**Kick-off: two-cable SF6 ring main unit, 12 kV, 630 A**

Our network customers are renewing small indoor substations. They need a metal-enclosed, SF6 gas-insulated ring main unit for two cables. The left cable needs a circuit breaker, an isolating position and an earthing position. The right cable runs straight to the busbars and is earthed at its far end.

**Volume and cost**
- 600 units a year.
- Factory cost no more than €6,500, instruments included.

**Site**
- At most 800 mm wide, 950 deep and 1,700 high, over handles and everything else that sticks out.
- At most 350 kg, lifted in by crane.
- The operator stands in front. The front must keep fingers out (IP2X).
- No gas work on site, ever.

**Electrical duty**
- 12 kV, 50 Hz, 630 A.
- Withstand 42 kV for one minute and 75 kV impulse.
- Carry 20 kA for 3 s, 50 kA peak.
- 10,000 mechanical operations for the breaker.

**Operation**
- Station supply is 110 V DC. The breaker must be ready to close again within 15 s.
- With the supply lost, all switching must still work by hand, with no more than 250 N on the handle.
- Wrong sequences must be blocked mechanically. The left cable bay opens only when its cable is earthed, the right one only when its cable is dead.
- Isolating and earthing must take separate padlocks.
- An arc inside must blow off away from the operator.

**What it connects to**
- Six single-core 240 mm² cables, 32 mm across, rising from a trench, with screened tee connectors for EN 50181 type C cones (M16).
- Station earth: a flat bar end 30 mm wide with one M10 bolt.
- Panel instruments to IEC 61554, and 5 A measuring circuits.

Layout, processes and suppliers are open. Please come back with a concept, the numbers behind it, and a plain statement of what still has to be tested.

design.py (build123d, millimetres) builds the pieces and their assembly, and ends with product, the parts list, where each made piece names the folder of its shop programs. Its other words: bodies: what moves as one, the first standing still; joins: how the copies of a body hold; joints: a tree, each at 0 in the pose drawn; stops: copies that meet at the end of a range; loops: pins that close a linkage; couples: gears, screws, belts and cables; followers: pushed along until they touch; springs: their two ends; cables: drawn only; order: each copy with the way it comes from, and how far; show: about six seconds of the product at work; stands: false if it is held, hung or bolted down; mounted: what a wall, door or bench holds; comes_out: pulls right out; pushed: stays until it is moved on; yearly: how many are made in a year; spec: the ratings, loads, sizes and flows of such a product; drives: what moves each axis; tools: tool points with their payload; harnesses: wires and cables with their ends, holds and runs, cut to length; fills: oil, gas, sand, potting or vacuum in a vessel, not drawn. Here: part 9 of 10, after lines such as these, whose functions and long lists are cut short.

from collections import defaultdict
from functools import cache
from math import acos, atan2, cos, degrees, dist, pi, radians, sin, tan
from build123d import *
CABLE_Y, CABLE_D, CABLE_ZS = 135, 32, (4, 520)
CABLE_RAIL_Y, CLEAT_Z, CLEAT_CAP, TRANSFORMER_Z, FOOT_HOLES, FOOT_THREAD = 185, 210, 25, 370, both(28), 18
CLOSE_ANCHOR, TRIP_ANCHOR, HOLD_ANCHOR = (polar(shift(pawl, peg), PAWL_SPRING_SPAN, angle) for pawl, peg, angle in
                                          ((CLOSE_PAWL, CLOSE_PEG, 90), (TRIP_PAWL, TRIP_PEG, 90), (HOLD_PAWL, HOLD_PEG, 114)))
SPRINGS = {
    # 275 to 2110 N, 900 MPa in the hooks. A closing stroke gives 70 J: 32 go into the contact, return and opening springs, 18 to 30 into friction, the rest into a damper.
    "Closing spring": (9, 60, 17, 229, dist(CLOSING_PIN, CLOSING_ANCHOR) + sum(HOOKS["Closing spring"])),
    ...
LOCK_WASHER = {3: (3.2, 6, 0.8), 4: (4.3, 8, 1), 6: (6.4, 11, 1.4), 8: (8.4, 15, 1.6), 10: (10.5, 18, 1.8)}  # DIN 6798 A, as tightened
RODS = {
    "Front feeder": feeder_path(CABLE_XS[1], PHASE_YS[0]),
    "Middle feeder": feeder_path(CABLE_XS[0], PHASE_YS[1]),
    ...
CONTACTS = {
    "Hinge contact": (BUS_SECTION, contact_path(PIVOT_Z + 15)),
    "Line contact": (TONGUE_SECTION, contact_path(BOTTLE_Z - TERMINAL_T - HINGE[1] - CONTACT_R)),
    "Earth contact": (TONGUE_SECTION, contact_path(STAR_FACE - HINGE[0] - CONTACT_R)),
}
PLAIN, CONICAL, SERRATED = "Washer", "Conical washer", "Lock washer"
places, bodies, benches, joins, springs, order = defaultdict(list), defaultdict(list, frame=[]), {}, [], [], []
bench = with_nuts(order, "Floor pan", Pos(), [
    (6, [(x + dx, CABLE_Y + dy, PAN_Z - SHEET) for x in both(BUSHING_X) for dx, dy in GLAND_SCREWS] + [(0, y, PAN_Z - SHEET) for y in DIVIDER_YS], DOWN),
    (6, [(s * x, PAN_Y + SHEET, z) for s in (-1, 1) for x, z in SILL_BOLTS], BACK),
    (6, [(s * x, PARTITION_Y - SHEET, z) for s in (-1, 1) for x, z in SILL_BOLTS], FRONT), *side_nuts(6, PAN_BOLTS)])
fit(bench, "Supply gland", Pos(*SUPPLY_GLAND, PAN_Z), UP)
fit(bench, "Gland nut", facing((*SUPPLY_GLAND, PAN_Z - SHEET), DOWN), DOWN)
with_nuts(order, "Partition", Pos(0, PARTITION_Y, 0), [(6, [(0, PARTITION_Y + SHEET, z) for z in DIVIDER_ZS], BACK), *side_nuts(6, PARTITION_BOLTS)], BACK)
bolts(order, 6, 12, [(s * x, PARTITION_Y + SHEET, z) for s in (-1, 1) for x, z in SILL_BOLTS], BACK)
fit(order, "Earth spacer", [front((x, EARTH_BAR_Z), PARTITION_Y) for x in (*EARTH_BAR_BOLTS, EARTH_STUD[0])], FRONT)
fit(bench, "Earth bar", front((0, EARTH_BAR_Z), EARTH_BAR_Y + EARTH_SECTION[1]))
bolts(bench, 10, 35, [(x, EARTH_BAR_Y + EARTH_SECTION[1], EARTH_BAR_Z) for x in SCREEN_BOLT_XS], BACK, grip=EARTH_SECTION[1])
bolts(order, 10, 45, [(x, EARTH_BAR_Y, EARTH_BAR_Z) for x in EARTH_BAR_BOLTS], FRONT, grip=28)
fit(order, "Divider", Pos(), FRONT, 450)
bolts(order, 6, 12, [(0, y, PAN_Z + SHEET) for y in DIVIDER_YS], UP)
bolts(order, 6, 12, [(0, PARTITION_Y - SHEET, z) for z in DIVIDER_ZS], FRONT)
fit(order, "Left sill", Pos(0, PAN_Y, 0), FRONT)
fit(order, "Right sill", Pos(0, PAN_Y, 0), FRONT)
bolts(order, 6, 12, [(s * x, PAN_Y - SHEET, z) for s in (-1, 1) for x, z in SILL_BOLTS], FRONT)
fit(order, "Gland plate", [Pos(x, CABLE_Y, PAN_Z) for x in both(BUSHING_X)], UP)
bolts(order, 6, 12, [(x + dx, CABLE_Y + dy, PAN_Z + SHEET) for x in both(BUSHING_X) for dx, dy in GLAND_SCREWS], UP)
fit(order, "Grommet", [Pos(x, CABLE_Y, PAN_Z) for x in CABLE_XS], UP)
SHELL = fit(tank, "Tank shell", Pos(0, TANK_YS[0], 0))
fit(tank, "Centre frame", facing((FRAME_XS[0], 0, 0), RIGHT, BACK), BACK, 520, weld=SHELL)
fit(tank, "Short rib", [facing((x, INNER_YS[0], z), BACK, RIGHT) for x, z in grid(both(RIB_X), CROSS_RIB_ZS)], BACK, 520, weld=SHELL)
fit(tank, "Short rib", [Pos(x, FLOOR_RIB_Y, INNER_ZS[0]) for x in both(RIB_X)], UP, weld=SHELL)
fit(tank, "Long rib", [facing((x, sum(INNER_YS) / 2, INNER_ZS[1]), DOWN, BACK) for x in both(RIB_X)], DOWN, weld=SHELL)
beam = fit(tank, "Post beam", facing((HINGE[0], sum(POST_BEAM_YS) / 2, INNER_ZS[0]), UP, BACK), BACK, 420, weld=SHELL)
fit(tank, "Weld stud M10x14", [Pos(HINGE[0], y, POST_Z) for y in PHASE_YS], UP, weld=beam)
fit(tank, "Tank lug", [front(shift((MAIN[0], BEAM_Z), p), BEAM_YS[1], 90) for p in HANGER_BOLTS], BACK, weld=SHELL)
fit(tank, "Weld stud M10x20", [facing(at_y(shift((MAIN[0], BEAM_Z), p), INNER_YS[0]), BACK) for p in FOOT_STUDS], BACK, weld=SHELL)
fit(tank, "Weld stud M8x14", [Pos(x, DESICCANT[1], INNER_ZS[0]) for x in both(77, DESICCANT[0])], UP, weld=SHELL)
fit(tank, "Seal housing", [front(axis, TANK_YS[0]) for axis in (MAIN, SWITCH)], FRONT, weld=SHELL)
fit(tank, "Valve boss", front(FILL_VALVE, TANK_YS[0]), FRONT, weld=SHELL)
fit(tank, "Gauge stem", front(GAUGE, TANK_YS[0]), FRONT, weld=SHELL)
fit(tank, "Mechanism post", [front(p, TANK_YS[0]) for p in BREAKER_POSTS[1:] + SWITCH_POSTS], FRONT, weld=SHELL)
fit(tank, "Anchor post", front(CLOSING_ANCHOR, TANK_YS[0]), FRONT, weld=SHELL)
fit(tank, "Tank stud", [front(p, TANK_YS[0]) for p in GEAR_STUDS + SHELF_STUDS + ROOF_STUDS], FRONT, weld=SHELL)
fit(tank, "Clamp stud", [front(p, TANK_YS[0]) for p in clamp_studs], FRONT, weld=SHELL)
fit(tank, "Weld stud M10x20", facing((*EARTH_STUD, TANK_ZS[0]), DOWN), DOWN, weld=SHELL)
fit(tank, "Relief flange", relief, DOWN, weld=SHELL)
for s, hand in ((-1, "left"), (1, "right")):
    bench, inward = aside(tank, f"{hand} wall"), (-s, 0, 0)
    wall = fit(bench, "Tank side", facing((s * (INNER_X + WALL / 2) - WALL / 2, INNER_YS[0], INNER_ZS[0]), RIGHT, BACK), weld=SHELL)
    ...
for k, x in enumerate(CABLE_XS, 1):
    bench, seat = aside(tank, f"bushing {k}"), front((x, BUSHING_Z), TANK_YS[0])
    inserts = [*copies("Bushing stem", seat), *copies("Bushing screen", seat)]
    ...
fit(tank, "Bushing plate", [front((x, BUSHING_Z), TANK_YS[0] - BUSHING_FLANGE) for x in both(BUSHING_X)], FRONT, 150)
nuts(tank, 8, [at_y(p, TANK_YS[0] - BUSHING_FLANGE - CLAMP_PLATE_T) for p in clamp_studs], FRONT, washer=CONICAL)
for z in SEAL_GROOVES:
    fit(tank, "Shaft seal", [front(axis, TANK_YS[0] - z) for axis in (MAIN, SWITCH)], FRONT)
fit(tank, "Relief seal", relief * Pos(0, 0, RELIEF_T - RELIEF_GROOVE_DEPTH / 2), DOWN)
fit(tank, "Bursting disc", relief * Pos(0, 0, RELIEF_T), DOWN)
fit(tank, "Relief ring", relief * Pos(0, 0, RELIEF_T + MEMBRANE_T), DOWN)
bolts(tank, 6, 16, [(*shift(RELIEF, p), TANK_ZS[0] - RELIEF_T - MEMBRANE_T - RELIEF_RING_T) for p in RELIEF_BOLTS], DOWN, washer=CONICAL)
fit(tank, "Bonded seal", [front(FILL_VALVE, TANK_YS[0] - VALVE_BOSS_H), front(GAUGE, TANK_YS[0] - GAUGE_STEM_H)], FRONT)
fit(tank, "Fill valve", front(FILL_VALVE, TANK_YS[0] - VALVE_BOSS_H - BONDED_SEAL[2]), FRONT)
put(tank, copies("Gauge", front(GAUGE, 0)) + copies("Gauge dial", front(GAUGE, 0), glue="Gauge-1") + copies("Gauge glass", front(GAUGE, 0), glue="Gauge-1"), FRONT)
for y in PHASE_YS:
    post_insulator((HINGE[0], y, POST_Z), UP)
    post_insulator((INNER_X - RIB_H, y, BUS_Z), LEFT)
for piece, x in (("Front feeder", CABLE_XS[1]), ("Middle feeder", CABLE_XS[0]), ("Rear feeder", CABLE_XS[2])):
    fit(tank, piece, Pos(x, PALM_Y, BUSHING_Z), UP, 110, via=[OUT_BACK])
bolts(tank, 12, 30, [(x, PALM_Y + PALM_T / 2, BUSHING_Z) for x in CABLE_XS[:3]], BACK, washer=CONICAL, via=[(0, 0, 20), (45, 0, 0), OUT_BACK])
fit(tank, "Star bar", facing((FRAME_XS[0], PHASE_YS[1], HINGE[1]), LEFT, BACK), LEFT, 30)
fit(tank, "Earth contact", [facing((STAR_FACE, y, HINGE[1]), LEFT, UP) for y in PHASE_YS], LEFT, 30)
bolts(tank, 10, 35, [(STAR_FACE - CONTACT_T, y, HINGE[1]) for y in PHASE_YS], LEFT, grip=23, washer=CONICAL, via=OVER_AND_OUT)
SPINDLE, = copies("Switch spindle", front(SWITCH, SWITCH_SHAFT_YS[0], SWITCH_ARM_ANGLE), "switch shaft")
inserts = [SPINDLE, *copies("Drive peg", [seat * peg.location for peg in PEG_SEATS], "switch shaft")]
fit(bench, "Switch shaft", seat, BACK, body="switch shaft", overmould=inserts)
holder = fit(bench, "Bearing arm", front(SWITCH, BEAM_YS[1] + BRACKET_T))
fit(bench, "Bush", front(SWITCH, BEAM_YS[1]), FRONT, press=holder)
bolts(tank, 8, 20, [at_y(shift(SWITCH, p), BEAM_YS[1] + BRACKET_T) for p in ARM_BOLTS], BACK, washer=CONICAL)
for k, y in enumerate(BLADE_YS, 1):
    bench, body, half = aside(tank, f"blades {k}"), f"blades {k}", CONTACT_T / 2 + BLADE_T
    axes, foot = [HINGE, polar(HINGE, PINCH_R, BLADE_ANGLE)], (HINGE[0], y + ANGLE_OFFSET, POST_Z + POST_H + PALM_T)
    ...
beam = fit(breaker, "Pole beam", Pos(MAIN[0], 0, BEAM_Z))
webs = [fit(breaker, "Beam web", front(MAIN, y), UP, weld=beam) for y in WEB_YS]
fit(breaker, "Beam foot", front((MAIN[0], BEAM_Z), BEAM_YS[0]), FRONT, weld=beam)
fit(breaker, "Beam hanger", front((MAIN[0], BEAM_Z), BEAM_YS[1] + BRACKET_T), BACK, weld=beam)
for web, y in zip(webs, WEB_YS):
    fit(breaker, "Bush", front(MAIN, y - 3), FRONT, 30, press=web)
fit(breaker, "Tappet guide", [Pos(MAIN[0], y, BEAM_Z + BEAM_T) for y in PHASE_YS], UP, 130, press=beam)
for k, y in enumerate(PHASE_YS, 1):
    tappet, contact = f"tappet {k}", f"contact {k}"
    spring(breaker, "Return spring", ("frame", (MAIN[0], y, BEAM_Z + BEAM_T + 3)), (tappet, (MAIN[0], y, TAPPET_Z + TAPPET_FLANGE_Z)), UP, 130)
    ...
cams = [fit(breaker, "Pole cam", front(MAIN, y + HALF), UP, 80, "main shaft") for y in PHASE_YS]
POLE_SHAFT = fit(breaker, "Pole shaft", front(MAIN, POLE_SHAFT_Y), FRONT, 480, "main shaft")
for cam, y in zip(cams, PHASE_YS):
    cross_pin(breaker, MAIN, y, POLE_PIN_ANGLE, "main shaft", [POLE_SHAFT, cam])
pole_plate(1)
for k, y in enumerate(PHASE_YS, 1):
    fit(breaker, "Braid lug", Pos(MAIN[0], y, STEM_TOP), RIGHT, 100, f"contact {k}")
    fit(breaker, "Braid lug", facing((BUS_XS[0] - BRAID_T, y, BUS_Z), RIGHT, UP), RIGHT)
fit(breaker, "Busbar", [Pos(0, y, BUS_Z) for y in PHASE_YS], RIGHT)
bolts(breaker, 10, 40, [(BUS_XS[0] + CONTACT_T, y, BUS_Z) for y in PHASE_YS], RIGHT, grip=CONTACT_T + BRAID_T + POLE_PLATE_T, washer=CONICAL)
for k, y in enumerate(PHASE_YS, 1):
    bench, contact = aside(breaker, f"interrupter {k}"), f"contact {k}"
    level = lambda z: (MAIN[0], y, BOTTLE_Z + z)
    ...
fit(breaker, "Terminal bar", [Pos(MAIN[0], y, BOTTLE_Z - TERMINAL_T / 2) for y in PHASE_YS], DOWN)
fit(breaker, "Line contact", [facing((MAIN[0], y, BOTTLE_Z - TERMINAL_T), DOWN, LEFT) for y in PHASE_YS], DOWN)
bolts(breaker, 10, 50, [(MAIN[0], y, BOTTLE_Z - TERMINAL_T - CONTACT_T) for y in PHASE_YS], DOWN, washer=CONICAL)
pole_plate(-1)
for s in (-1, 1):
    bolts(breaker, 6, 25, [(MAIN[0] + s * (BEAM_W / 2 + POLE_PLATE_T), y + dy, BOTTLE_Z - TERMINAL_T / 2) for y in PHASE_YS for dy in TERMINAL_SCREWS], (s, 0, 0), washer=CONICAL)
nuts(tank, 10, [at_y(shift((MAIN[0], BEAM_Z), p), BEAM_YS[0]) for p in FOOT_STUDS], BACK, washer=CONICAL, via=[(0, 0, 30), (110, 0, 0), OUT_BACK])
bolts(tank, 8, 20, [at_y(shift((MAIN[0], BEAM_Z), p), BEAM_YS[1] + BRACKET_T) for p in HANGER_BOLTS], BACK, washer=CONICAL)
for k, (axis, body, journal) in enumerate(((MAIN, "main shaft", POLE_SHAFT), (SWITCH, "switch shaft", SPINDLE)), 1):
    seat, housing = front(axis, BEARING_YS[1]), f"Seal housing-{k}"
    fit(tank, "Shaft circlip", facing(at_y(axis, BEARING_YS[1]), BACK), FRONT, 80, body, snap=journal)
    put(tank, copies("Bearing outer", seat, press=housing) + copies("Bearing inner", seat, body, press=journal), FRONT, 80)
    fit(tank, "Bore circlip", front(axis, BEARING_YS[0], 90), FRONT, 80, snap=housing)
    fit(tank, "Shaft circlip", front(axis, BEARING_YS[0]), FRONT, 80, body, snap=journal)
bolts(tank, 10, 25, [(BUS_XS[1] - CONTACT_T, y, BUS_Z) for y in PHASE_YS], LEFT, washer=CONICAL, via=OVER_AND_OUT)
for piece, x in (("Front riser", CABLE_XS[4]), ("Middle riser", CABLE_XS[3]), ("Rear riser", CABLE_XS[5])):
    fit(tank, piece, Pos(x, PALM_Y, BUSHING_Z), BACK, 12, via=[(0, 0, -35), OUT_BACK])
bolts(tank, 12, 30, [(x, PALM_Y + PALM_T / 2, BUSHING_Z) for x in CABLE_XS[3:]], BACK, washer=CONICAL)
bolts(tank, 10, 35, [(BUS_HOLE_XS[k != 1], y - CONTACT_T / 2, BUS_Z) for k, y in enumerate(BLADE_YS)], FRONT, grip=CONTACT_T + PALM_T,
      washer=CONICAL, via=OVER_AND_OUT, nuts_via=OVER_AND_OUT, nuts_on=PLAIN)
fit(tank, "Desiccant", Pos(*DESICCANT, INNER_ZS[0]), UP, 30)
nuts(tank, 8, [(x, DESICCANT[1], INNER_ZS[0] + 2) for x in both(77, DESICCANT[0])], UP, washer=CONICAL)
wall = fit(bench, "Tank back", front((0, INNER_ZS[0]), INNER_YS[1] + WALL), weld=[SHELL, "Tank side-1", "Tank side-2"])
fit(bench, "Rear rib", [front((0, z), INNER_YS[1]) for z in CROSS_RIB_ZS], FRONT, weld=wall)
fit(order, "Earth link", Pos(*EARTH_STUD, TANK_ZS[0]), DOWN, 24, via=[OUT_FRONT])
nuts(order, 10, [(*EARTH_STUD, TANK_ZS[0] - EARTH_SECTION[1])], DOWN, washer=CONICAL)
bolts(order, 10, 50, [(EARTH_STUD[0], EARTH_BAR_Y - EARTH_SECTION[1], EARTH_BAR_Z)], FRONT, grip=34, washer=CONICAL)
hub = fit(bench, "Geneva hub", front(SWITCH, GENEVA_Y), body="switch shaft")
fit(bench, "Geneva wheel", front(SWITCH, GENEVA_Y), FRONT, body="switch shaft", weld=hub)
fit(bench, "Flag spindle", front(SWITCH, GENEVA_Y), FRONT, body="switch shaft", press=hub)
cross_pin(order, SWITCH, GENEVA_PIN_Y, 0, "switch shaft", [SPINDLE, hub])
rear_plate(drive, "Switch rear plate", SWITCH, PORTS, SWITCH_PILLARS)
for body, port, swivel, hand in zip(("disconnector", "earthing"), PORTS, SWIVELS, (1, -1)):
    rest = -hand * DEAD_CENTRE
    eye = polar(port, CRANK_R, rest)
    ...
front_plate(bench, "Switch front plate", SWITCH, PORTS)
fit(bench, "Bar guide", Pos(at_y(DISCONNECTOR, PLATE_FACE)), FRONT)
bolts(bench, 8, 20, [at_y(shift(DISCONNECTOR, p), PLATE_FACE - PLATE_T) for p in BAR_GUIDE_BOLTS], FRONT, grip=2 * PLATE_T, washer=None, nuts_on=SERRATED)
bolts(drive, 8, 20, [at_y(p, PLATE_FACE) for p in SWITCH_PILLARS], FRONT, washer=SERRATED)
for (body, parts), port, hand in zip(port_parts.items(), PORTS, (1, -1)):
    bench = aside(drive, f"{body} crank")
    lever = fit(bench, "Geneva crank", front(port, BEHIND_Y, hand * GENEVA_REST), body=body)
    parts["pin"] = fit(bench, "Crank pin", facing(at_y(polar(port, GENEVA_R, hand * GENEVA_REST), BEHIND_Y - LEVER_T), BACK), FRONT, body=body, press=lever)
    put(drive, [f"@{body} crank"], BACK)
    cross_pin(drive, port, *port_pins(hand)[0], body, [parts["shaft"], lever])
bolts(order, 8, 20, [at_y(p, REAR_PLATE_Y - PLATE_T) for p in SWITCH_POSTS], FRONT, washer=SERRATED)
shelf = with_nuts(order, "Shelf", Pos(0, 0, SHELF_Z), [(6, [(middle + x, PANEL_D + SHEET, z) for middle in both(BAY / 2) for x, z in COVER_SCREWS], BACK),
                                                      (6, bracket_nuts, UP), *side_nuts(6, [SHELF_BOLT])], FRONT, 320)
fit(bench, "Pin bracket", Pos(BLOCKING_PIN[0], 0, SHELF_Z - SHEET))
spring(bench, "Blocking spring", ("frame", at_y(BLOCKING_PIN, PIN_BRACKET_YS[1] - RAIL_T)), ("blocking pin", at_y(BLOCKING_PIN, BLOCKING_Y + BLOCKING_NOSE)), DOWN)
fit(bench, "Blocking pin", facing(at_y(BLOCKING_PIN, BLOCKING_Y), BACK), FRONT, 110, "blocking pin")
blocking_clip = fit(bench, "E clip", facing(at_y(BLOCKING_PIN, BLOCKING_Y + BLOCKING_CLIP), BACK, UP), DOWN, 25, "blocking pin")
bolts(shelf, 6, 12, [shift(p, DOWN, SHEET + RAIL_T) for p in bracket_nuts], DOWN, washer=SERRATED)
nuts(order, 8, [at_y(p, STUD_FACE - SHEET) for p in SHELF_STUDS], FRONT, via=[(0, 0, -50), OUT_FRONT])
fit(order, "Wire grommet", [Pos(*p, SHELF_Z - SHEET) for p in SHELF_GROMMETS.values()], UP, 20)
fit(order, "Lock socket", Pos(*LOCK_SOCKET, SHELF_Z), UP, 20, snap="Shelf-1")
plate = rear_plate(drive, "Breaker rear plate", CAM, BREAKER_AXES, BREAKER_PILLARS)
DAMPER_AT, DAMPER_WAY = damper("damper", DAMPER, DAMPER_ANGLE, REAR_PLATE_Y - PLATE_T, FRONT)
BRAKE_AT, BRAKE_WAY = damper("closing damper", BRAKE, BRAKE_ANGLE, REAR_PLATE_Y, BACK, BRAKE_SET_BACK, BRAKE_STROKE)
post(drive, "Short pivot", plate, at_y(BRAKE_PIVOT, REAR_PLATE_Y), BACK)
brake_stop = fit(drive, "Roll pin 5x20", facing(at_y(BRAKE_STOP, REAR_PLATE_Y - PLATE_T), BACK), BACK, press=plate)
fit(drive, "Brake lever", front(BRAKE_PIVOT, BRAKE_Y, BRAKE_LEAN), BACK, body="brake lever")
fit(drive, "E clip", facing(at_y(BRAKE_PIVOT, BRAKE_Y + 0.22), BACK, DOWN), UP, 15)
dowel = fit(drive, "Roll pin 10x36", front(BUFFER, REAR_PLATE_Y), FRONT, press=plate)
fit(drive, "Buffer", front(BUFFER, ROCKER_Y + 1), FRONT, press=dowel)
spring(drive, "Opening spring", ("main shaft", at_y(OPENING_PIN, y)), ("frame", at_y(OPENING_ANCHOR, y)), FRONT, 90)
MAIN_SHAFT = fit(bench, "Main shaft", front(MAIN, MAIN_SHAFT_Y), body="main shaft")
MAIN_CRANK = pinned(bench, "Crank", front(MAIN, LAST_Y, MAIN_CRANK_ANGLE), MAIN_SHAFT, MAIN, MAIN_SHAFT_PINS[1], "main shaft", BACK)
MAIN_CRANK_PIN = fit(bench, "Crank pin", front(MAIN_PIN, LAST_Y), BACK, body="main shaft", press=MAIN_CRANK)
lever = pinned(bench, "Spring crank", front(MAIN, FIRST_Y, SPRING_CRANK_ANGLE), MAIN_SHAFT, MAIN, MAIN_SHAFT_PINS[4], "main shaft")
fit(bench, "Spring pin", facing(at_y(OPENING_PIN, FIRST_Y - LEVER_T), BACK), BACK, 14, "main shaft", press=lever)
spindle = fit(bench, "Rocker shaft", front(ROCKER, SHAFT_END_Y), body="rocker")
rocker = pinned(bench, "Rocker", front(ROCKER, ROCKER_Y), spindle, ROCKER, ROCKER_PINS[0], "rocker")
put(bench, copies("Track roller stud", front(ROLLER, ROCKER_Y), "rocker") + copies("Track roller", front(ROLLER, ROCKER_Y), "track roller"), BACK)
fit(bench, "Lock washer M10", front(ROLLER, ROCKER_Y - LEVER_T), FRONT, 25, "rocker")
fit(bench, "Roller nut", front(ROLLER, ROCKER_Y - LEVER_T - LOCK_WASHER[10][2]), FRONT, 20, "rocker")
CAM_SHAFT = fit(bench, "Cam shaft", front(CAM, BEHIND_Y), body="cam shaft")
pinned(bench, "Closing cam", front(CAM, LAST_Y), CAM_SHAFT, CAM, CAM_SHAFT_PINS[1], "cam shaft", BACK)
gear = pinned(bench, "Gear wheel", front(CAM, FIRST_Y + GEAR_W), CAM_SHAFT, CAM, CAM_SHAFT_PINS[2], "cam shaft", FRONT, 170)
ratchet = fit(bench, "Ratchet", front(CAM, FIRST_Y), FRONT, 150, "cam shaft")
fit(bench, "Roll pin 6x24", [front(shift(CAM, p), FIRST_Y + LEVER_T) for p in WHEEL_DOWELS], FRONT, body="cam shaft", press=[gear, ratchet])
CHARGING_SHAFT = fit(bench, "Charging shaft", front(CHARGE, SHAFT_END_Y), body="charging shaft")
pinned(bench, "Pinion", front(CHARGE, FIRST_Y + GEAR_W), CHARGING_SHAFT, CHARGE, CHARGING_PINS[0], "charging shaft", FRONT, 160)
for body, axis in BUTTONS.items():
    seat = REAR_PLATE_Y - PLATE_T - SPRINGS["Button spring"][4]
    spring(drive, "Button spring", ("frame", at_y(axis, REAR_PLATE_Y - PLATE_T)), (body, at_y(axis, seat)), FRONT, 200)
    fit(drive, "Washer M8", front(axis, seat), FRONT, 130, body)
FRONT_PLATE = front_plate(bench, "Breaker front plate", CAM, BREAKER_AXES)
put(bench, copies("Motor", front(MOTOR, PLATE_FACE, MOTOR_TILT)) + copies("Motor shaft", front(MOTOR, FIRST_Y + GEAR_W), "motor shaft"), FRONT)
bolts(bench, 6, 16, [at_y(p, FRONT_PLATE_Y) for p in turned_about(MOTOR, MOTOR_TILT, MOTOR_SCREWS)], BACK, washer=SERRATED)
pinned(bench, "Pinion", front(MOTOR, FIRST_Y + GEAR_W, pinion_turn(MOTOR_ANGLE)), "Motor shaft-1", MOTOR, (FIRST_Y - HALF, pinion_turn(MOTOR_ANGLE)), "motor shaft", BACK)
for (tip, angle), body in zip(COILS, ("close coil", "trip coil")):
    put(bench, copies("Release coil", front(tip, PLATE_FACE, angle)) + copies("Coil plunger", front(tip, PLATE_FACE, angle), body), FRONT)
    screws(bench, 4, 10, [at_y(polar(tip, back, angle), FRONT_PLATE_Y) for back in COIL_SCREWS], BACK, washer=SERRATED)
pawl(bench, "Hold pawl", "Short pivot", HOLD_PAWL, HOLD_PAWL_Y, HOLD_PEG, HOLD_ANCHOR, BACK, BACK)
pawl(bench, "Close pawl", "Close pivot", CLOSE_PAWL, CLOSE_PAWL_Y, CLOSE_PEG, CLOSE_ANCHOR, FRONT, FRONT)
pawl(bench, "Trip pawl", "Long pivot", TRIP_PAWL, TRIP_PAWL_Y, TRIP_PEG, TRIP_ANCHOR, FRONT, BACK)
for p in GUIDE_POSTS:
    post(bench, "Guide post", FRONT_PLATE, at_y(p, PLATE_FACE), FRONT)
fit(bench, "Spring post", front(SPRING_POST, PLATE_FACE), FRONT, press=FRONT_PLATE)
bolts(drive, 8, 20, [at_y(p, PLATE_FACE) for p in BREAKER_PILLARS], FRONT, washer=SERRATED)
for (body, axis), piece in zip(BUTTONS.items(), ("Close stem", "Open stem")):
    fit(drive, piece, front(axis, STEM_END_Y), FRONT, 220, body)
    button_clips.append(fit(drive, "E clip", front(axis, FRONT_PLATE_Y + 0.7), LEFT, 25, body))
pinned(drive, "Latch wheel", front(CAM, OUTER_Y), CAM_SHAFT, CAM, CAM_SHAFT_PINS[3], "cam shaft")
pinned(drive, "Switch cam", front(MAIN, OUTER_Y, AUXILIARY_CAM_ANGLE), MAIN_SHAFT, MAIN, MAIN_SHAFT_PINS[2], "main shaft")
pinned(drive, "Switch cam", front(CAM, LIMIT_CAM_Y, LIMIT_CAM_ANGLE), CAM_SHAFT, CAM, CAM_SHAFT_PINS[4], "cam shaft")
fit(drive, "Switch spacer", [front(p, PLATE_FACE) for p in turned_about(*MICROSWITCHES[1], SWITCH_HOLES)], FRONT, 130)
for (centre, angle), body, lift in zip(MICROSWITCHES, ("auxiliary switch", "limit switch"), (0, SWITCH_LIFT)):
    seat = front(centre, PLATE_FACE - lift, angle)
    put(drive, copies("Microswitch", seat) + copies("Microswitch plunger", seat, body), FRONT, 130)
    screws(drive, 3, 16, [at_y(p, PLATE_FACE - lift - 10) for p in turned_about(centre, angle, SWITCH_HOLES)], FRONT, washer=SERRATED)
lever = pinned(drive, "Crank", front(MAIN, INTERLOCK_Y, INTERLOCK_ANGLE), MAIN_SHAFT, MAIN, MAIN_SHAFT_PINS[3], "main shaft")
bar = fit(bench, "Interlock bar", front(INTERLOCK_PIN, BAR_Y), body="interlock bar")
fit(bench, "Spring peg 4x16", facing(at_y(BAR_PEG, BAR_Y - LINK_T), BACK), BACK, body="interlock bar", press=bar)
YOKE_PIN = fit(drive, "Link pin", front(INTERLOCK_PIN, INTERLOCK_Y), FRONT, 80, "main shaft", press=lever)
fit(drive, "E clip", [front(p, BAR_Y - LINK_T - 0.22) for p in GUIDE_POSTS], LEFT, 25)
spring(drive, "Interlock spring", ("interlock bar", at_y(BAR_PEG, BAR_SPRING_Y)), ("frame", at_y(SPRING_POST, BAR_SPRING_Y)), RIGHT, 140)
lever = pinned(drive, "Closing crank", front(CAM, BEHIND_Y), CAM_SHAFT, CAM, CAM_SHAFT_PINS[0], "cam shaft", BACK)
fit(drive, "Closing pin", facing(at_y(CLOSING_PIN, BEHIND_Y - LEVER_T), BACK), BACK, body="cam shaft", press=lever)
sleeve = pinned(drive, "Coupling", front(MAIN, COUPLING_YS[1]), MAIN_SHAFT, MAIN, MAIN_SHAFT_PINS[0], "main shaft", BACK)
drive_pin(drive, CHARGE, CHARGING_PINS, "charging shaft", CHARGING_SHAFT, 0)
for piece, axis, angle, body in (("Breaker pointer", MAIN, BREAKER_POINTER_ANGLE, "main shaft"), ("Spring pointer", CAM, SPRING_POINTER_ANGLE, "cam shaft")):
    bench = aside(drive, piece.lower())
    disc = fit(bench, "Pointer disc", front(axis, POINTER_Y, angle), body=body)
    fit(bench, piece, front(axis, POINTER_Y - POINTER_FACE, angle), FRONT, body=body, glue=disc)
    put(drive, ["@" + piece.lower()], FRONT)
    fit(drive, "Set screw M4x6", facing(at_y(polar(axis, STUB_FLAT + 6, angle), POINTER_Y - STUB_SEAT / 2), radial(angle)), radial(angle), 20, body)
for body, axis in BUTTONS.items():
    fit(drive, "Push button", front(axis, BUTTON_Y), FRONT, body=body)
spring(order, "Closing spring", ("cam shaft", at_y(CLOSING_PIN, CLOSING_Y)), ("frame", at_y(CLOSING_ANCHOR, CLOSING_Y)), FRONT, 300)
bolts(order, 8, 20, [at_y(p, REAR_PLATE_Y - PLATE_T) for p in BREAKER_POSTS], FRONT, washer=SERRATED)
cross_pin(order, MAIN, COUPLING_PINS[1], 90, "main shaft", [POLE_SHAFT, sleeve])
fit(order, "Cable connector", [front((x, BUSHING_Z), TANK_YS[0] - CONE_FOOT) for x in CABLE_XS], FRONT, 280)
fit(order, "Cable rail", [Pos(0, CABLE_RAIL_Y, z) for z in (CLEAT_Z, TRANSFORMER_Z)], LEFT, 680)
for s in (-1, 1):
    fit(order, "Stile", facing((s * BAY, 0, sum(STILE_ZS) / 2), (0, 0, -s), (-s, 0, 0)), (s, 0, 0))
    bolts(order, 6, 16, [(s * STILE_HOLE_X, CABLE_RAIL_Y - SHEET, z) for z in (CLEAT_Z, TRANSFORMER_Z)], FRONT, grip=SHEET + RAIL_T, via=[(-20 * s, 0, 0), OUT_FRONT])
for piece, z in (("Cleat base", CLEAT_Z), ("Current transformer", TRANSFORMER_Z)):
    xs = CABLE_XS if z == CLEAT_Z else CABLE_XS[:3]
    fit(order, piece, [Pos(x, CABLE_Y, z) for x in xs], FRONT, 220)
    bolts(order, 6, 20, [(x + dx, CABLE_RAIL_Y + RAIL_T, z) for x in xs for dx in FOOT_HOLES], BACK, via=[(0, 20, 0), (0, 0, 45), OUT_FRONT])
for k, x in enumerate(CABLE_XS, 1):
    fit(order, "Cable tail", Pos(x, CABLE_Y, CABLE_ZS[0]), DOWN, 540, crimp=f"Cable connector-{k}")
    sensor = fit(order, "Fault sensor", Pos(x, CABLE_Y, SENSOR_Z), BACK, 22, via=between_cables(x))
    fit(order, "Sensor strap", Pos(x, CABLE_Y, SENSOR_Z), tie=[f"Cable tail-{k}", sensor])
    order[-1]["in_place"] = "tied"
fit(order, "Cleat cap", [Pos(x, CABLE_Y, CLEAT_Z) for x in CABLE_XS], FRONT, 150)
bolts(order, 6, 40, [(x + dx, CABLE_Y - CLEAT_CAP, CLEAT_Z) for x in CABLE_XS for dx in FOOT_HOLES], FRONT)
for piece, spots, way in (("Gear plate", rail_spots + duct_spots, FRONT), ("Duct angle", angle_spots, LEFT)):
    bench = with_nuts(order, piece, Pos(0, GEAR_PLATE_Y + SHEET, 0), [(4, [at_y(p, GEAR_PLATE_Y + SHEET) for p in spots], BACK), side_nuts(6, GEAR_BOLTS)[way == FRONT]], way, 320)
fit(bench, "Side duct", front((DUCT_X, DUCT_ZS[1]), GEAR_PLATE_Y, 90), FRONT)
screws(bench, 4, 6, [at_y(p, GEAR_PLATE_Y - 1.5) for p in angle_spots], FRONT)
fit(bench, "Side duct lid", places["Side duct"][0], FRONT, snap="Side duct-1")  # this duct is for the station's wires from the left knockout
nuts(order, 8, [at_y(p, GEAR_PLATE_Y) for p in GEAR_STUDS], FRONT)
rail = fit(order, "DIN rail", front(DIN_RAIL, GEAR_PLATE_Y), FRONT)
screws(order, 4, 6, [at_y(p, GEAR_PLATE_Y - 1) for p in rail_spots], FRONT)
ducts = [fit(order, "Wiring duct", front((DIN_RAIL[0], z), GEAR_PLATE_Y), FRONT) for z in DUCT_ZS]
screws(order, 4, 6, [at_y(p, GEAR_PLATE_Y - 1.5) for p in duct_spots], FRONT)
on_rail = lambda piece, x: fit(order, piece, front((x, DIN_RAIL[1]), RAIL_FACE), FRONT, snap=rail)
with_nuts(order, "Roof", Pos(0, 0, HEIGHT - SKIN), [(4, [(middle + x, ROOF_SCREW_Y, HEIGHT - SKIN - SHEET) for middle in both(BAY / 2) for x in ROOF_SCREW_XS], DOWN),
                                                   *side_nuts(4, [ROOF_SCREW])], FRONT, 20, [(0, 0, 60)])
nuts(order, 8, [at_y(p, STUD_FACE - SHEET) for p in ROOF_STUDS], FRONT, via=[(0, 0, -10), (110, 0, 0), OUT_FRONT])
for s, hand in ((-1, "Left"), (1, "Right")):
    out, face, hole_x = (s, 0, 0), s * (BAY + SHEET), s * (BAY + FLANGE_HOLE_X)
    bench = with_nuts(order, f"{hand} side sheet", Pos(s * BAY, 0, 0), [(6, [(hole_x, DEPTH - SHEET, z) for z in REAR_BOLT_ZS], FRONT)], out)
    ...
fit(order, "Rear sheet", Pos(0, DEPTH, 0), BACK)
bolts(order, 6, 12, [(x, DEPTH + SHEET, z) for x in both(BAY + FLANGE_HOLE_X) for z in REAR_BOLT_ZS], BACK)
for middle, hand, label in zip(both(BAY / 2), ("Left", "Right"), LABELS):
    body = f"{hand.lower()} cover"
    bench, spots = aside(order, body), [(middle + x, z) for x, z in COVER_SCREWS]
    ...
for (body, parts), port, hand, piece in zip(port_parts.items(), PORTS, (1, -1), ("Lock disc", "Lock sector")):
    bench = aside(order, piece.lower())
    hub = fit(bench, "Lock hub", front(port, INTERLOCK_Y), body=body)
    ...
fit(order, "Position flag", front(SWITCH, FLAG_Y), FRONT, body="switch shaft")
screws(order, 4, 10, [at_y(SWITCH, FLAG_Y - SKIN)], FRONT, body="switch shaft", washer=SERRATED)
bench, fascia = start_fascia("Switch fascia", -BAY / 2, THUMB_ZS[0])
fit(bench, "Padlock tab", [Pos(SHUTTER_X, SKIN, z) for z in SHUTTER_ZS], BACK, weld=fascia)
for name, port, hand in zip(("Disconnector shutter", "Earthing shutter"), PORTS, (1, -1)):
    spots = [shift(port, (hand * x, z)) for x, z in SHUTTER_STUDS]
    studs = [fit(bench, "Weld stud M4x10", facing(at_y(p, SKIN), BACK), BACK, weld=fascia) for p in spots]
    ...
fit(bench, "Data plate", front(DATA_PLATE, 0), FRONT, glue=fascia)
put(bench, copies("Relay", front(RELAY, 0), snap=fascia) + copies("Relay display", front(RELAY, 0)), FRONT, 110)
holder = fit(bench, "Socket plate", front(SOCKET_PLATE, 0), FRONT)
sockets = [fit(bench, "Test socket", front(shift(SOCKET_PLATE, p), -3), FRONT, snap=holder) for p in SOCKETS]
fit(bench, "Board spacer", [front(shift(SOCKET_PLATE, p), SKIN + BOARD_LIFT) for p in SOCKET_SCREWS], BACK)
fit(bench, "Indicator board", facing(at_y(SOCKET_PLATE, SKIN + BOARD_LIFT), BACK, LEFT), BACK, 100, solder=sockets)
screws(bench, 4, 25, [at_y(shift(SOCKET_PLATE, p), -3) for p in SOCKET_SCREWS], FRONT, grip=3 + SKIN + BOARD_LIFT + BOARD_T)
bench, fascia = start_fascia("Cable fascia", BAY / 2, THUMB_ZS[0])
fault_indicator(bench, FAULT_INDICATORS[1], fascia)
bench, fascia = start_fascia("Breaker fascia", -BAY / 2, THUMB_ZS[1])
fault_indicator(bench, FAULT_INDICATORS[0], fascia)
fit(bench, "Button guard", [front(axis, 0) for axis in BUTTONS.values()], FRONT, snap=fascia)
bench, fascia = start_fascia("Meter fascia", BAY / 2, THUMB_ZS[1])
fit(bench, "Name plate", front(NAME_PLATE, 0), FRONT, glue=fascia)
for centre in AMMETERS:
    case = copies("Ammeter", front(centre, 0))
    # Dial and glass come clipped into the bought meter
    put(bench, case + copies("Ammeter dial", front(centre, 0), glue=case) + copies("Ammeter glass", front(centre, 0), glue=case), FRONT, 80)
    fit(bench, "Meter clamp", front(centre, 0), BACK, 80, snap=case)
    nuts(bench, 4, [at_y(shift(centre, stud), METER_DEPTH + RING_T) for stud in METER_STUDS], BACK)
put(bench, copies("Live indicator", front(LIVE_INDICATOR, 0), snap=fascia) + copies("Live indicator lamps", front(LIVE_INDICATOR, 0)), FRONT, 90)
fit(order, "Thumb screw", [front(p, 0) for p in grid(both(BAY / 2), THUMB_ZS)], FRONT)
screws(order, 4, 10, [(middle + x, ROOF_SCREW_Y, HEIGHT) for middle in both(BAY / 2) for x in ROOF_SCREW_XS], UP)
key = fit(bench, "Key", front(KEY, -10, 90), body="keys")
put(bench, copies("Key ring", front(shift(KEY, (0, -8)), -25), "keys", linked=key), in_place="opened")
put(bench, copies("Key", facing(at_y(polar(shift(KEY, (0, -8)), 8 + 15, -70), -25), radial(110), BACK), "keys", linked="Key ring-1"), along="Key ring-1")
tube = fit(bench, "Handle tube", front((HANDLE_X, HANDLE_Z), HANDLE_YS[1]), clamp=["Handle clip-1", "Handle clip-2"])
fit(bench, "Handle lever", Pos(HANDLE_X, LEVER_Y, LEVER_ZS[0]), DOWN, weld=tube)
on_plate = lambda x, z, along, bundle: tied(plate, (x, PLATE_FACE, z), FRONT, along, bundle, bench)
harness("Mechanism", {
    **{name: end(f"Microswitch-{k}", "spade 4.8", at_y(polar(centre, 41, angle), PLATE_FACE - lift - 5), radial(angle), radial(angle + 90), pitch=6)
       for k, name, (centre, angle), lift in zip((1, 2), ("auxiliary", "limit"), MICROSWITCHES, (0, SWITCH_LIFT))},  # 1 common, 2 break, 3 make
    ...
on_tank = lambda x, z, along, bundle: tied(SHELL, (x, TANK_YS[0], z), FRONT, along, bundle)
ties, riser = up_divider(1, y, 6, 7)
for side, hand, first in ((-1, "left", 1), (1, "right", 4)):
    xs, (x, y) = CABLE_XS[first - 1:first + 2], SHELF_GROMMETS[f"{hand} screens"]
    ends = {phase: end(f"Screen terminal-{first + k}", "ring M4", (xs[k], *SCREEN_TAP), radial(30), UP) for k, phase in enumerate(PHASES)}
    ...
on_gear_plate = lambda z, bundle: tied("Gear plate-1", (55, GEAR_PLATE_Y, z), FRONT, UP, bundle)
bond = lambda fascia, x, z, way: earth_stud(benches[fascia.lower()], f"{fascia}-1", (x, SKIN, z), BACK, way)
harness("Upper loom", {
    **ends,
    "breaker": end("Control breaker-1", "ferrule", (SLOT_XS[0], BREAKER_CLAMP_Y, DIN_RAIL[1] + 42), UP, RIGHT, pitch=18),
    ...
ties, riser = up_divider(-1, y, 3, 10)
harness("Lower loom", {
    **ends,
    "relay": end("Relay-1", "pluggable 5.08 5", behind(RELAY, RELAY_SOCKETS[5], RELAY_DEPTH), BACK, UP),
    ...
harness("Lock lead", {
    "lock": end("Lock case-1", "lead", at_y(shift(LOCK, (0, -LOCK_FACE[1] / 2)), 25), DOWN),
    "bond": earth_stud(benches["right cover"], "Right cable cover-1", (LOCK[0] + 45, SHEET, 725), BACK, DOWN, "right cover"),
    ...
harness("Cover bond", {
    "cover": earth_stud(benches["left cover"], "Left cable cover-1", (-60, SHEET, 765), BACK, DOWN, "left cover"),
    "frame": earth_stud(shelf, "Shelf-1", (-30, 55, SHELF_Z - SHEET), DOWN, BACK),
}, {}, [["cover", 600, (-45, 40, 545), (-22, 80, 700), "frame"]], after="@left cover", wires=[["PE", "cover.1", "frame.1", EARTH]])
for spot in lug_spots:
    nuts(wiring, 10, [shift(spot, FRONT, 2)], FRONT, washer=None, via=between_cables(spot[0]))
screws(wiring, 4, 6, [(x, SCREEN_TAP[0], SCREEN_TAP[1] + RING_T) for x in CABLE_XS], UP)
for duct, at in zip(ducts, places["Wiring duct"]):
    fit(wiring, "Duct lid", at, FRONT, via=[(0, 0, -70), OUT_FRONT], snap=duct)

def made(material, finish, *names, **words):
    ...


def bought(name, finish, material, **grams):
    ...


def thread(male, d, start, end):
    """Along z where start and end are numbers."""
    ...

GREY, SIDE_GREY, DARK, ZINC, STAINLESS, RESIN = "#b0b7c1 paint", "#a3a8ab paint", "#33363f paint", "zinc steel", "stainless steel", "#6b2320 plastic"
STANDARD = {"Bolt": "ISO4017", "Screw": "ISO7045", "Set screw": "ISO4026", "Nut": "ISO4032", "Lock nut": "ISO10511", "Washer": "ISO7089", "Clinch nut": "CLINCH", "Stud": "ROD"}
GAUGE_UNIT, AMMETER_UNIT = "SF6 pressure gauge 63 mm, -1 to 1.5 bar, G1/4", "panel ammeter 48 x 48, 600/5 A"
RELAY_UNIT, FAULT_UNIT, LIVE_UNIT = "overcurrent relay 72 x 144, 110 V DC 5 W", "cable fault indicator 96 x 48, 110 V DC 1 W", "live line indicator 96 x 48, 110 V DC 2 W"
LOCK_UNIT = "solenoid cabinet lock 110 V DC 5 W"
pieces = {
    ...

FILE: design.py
    **made("stainless steel 304", STAINLESS, "Tank shell", "Tank side", "Tank back", "Centre frame", "Long rib", "Short rib", "Rear rib", "Post beam", "Tank lug", "Tank stud", "Clamp stud",
           "Mechanism post", "Anchor post", "Seal housing", "Gauge stem", "Valve boss", "Relief flange", "Relief ring", "Bushing plate", "Switch spindle", "Pole shaft",
           "End cap", "Vapour shield", "Bellows shield", "Disconnector shutter", "Earthing shutter", "Padlock tab"),
    **made("cast epoxy", RESIN, "Bushing", "Post insulator", "Pushrod", "Switch shaft"),
    **made("GPO-3 laminate", "#e4e0d0 plastic", "Pole plate"),
    **made("G10 laminate", "#7fb89a plastic", "Blade lever"),
    **made("ceramic Al2O3", "white ceramic", "Envelope"),
    **made("copper-chromium contact", "copper", "Contact disc"),
    **made("copper OFHC", "copper", "Fixed stem", "Moving stem"),
    **made("copper ETP", "copper", *RODS, "Busbar", "Star bar", "Blade spacer", "Earth bar", "Earth link"),  # plated at the joints only
    **made("copper ETP", "silver", *CONTACTS, "Blade", "Terminal bar", "Bushing stem"),
    **made("bronze CuSn12", "bronze", "Tappet guide"),
    **made("mild steel S235", ZINC, "Pole beam", "Beam web", "Beam foot", "Beam hanger", "Bearing arm",
           "Interlock bar", "Lock hub", "Lock disc", "Lock sector", "Switch cam", "Damper block"),
    **made("structural steel S355", ZINC, "Breaker front plate", "Breaker rear plate", "Switch front plate", "Switch rear plate", "Bar guide", "Geneva wheel", "Geneva hub"),
    **made("structural steel S355", "blackened steel", "Lifting lug"), **made("structural steel S355", SIDE_GREY, "Lug plate"),
    **made("free-cutting steel 11SMnPb30", ZINC, "Pillar", "Flag spindle", "Guide post", "Spring post", "Pushrod head"),
    **made("steel C45", ZINC, "Crank", "Spring crank", "Geneva crank", "Coupling", "Toggle rod", "Swivel", "Tappet",
           "Main shaft", "Rocker shaft", "Close stem", "Open stem"),
    **made("alloy steel 42CrMo4", ZINC, "Handle tube", "Handle lever", "Cam shaft", "Charging shaft", "Disconnector shaft", "Earthing shaft", "Blocking pin"),
    **made("alloy steel 42CrMo4", "blackened steel", "Rocker", "Closing crank", "Link pin", "Spring pin", "Closing pin", "Short pivot", "Close pivot", "Long pivot", "Stop bar", "Gear wheel", "Pinion"),
    **made("case-hardening steel 16MnCr5", "blackened steel", "Closing cam", "Pole cam", "Pole roller", "Roller pin", "Crank pin", "Ratchet", "Latch wheel", "Close pawl", "Trip pawl", "Hold pawl", "Brake lever"),
    **made("spring steel", "blackened steel", *SPRINGS),
    **made("stainless steel 316L", STAINLESS, "Bellows"),

    **bought(GAUGE_UNIT, STAINLESS, "stainless steel", Gauge=180), **bought(GAUGE_UNIT, "#c9d8d8 plastic", "aluminium", Gauge_dial=10),
    **bought(GAUGE_UNIT, "clear", "glass", Gauge_glass=13), **bought(AMMETER_UNIT, "clear", "glass", Ammeter_glass=5),
    **bought(AMMETER_UNIT, "black plastic", "ABS", Ammeter=85), **bought(AMMETER_UNIT, "#c9d5da plastic", "PC", Ammeter_dial=5),
    **bought(RELAY_UNIT, "#dfe2e8 plastic", "ABS", Relay=680), **bought(RELAY_UNIT, "#a9b0b2 plastic", "glass", Relay_display=10),
    **bought(FAULT_UNIT, "black plastic", "ABS", Fault_indicator=190), **bought(FAULT_UNIT, "chrome", "stainless steel", Reset_button=8),
    **bought(LIVE_UNIT, "#3c404b plastic", "ABS", Live_indicator=200), **bought(LIVE_UNIT, "#c9d5da plastic", "PC", Live_indicator_lamps=4),
    **bought(LOCK_UNIT, "#c9c6c6 plastic", "zinc", Lock_case=380), **bought(LOCK_UNIT, ZINC, "steel", Lock_bolt=65),
    **bought("push-on fixing frame for a 48 mm case", "black plastic", "PA6", Meter_clamp=4),
    **bought("lock escutcheon 94 x 62", "aluminium", "zinc", Lock_bezel=90),
    **bought("cabinet key", "brass", "brass", Key=8), **bought("key ring 16", STAINLESS, "spring steel", Key_ring=0.5),
    **bought("4 mm safety test socket with neon ring", "#6a6e7a plastic", "PA6", Test_socket=5),
    **bought("knurled thumb screw DIN 464 M4x28", "chrome", "steel", Thumb_screw=12),
    "Handle clip": {"bought": "spring tool clip 25 to 28", "finish": ZINC, "material": "spring steel", "flexible": True},
    **bought("nylon spacer 4.3 x 8 x 12", "white plastic", "PA6", Board_spacer=0.5), **bought("hexagon stand-off M3 x 32, male and female", "brass", "brass", Switch_spacer=5),
    **bought("self-sealing SF6 coupling DN8 with cap, G1/4", "brass", "brass", Fill_valve=160),
    **bought("bursting disc DN80, 2 bar", STAINLESS, "stainless steel 316", Bursting_disc=45),
    **bought("molecular sieve cartridge", "#c9c2a8 plastic", "PP", Desiccant=250),
    **bought("pressed lug M10 for two copper ropes of 120 mm2", "copper", "copper", Braid_lug=150),
    **bought("disc spring DIN 2093 18 x 8.2 x 0.7", "blackened steel", "spring steel", Disc_spring=1.1),
    **bought("screened tee connector 12 kV 630 A, interface C", "black rubber", "rubber EPDM", Cable_connector=2300),
    **bought("XLPE cable 12 kV 1 x 240 mm2", "black plastic", "copper", Cable_tail=1500),
    **bought("cable cleat base 26 to 38", "black plastic", "PA6-GF30", Cleat_base=130), **bought("cable cleat cap 26 to 38", "black plastic", "PA6-GF30", Cleat_cap=50),
    **bought("cable grommet 44 x 32", "black rubber", "rubber EPDM", Grommet=10),

    **bought("ring current transformer 600/5 A, 5P10 and class 1", "#2b2b2e plastic", "cast epoxy", Current_transformer=1300),
    **bought("DIN rail 35 x 7.5", ZINC, "steel", DIN_rail=75), **bought("slotted wiring duct 40 x 60", "grey plastic", "PVC", Wiring_duct=45),
    **bought("miniature circuit breaker 2 pole 6 A 250 V DC", "white plastic", "PA6", Control_breaker=230),
    **bought("rail terminal block 4 mm2, 4 poles", "grey plastic", "PA6", Terminal=36),
    **bought("rail terminal block 4 mm2, 4 poles bridged", "grey plastic", "PA6", Supply_block=40),
    **bought("rail earth terminal block 4 mm2, 4 poles", "#8fb02c plastic", "PA6", Earth_block=70),
    **bought("rail test terminal block 4 mm2, 4 poles with shorting slides", "#c9a36a plastic", "PA6", Test_block=60),
    **bought("end clamp for a DIN rail", "grey plastic", "PA6", End_clamp=5), **bought("lid for wiring duct 40", "grey plastic", "PVC", Duct_lid=17),
    **bought("slotted wiring duct 25 x 40", "grey plastic", "PVC", Side_duct=30), **bought("lid for wiring duct 25", "grey plastic", "PVC", Side_duct_lid=12),
    **bought("self-adhesive cable tie mount 19 x 19", "white plastic", "PA6", Tie_mount=0.8),
    **bought("cable grommet 16 x 11.5", "black rubber", "rubber EPDM", Wire_grommet=1.5),
    "Supply gland": {"bought": "GLAND M16"}, **bought("gland lock nut M16 x 1.5", "grey plastic", "PA6", Gland_nut=1.5),
    **bought("Mini-Fit 2x2 panel socket with crimped leads", "white plastic", "PA6", Lock_socket=3),
    "Fault sensor": {"bought": "strap-on short-circuit sensor for a fault indicator, self-powered, fibre output", "finish": "black plastic", "material": "PA6", "grams": 30},
    "Sensor strap": {"bought": "cable tie 7.6 x 200", "finish": "black plastic", "material": "PA6", "flexible": True},
    **bought("polyurethane buffer sleeve 10 x 20 x 14, 90 Shore A", "black rubber", "TPU", Buffer=4),
    **bought("polyurethane buffer sleeve 10 x 28 x 14, 90 Shore A", "black rubber", "TPU", Stop_buffer=9),
    **bought("hardened dowel pin ISO 8734 6 x 20", "steel", "bearing steel 100Cr6", Drive_pin=4.4),
    **bought("adjustable hydraulic shock absorber M14 x 1.5, stroke 10, 30 J, with end stop", "blackened steel", "steel", Damper=55, Damper_rod=6),
    **bought("lock nut M14 x 1.5 for a shock absorber", ZINC, "steel", Damper_nut=5),
    **bought("sintered bronze flanged bush 20 x 24 x 10", "bronze", "sintered bronze", Bush=13),
    **bought("stud type track roller bearing KRV22", "steel", "bearing steel 100Cr6", Track_roller_stud=24, Track_roller=22),
    **bought("hexagon nut ISO 8673 M10 x 1", ZINC, "steel", Roller_nut=10),
    **bought("gear motor 110 V DC 50 W, 24 N m at 10 rpm, with overrunning clutch", "#2b2b2e paint", "steel", Motor=1300, Motor_shaft=130),
    **bought("push solenoid 110 V DC 250 W short duty, 200 N over 4 mm", ZINC, "steel", Release_coil=460, Coil_plunger=39),
    **bought("microswitch with blow-out magnet 250 V DC 5 A, changeover", "black plastic", "PBT-GF30", Microswitch=7, Microswitch_plunger=0.3),
    **bought("bonded seal G1/4, EPDM in a stainless ring", STAINLESS, "stainless steel 316", Bonded_seal=2),
    **bought("zirconium-aluminium getter ring 48 x 36 on stainless strip", "steel", "stainless steel 304", Getter=2.5),
    **{piece: {"bought": name, "finish": "blackened steel", "material": "spring steel", "flexible": True}
       for piece, name in (("Shaft circlip", "circlip DIN 471 20 x 1.2"), ("Bore circlip", "circlip DIN 472 42 x 1.75"))},
    "Bearing inner": {"bought": "BEARING 6004"}, "Bearing outer": {"bought": "BEARING 6004"},
    "Shaft seal": {"bought": "ORING 20x3", "material": "rubber EPDM"},
    "Bushing seal": {"bought": "ORING 68x4", "material": "rubber EPDM"},
    "Relief seal": {"bought": "ORING 88x3", "material": "rubber EPDM"},
    "Contact washer": {"bought": "thick brass washer DIN 7349 6.4", "material": "brass", "finish": "brass"},
    "E clip": {"bought": "DIN6799 6"}, "Wave washer": {"bought": "DIN137 M4"}, "Rivet": {"bought": "RIVET 4x2.8"},
}
for piece in [p for p in places if p not in pieces]:
    kind, _, size = piece.rpartition(" ")
    if kind == "Weld stud":
        d, length = map(int, size[1:].split("x"))
        pieces[piece] = {"bought": f"weld stud ISO 13918 {size}", "material": "stainless steel 304", "finish": STAINLESS, "threads": [thread(True, d, 1, length)]}
    elif kind == "Roll pin":
        pieces[piece] = {"bought": f"coiled pin ISO 8748 {size}", "material": "steel", "finish": "blackened steel"}
    elif kind == CONICAL:
        pieces[piece] = {"bought": f"conical spring washer DIN 6796 {size}", "material": "spring steel", "finish": ZINC}
    elif kind == SERRATED:
        pieces[piece] = {"bought": f"serrated lock washer DIN 6798 A {LOCK_WASHER[int(size[1:])][0]}", "material": "spring steel", "finish": ZINC}
    elif kind == "Spring peg":
        pieces[piece] = {"bought": f"grooved pin with neck DIN 1469 {size}", "material": "steel", "finish": ZINC}
    else:
        pieces[piece] = {"bought": f"{STANDARD[kind]} {size}"}

FOOT_THREADS = [thread(False, 6, (x, CABLE_RAIL_Y - CABLE_Y, 0), (x, CABLE_RAIL_Y - CABLE_Y - FOOT_THREAD, 0)) for x in FOOT_HOLES]
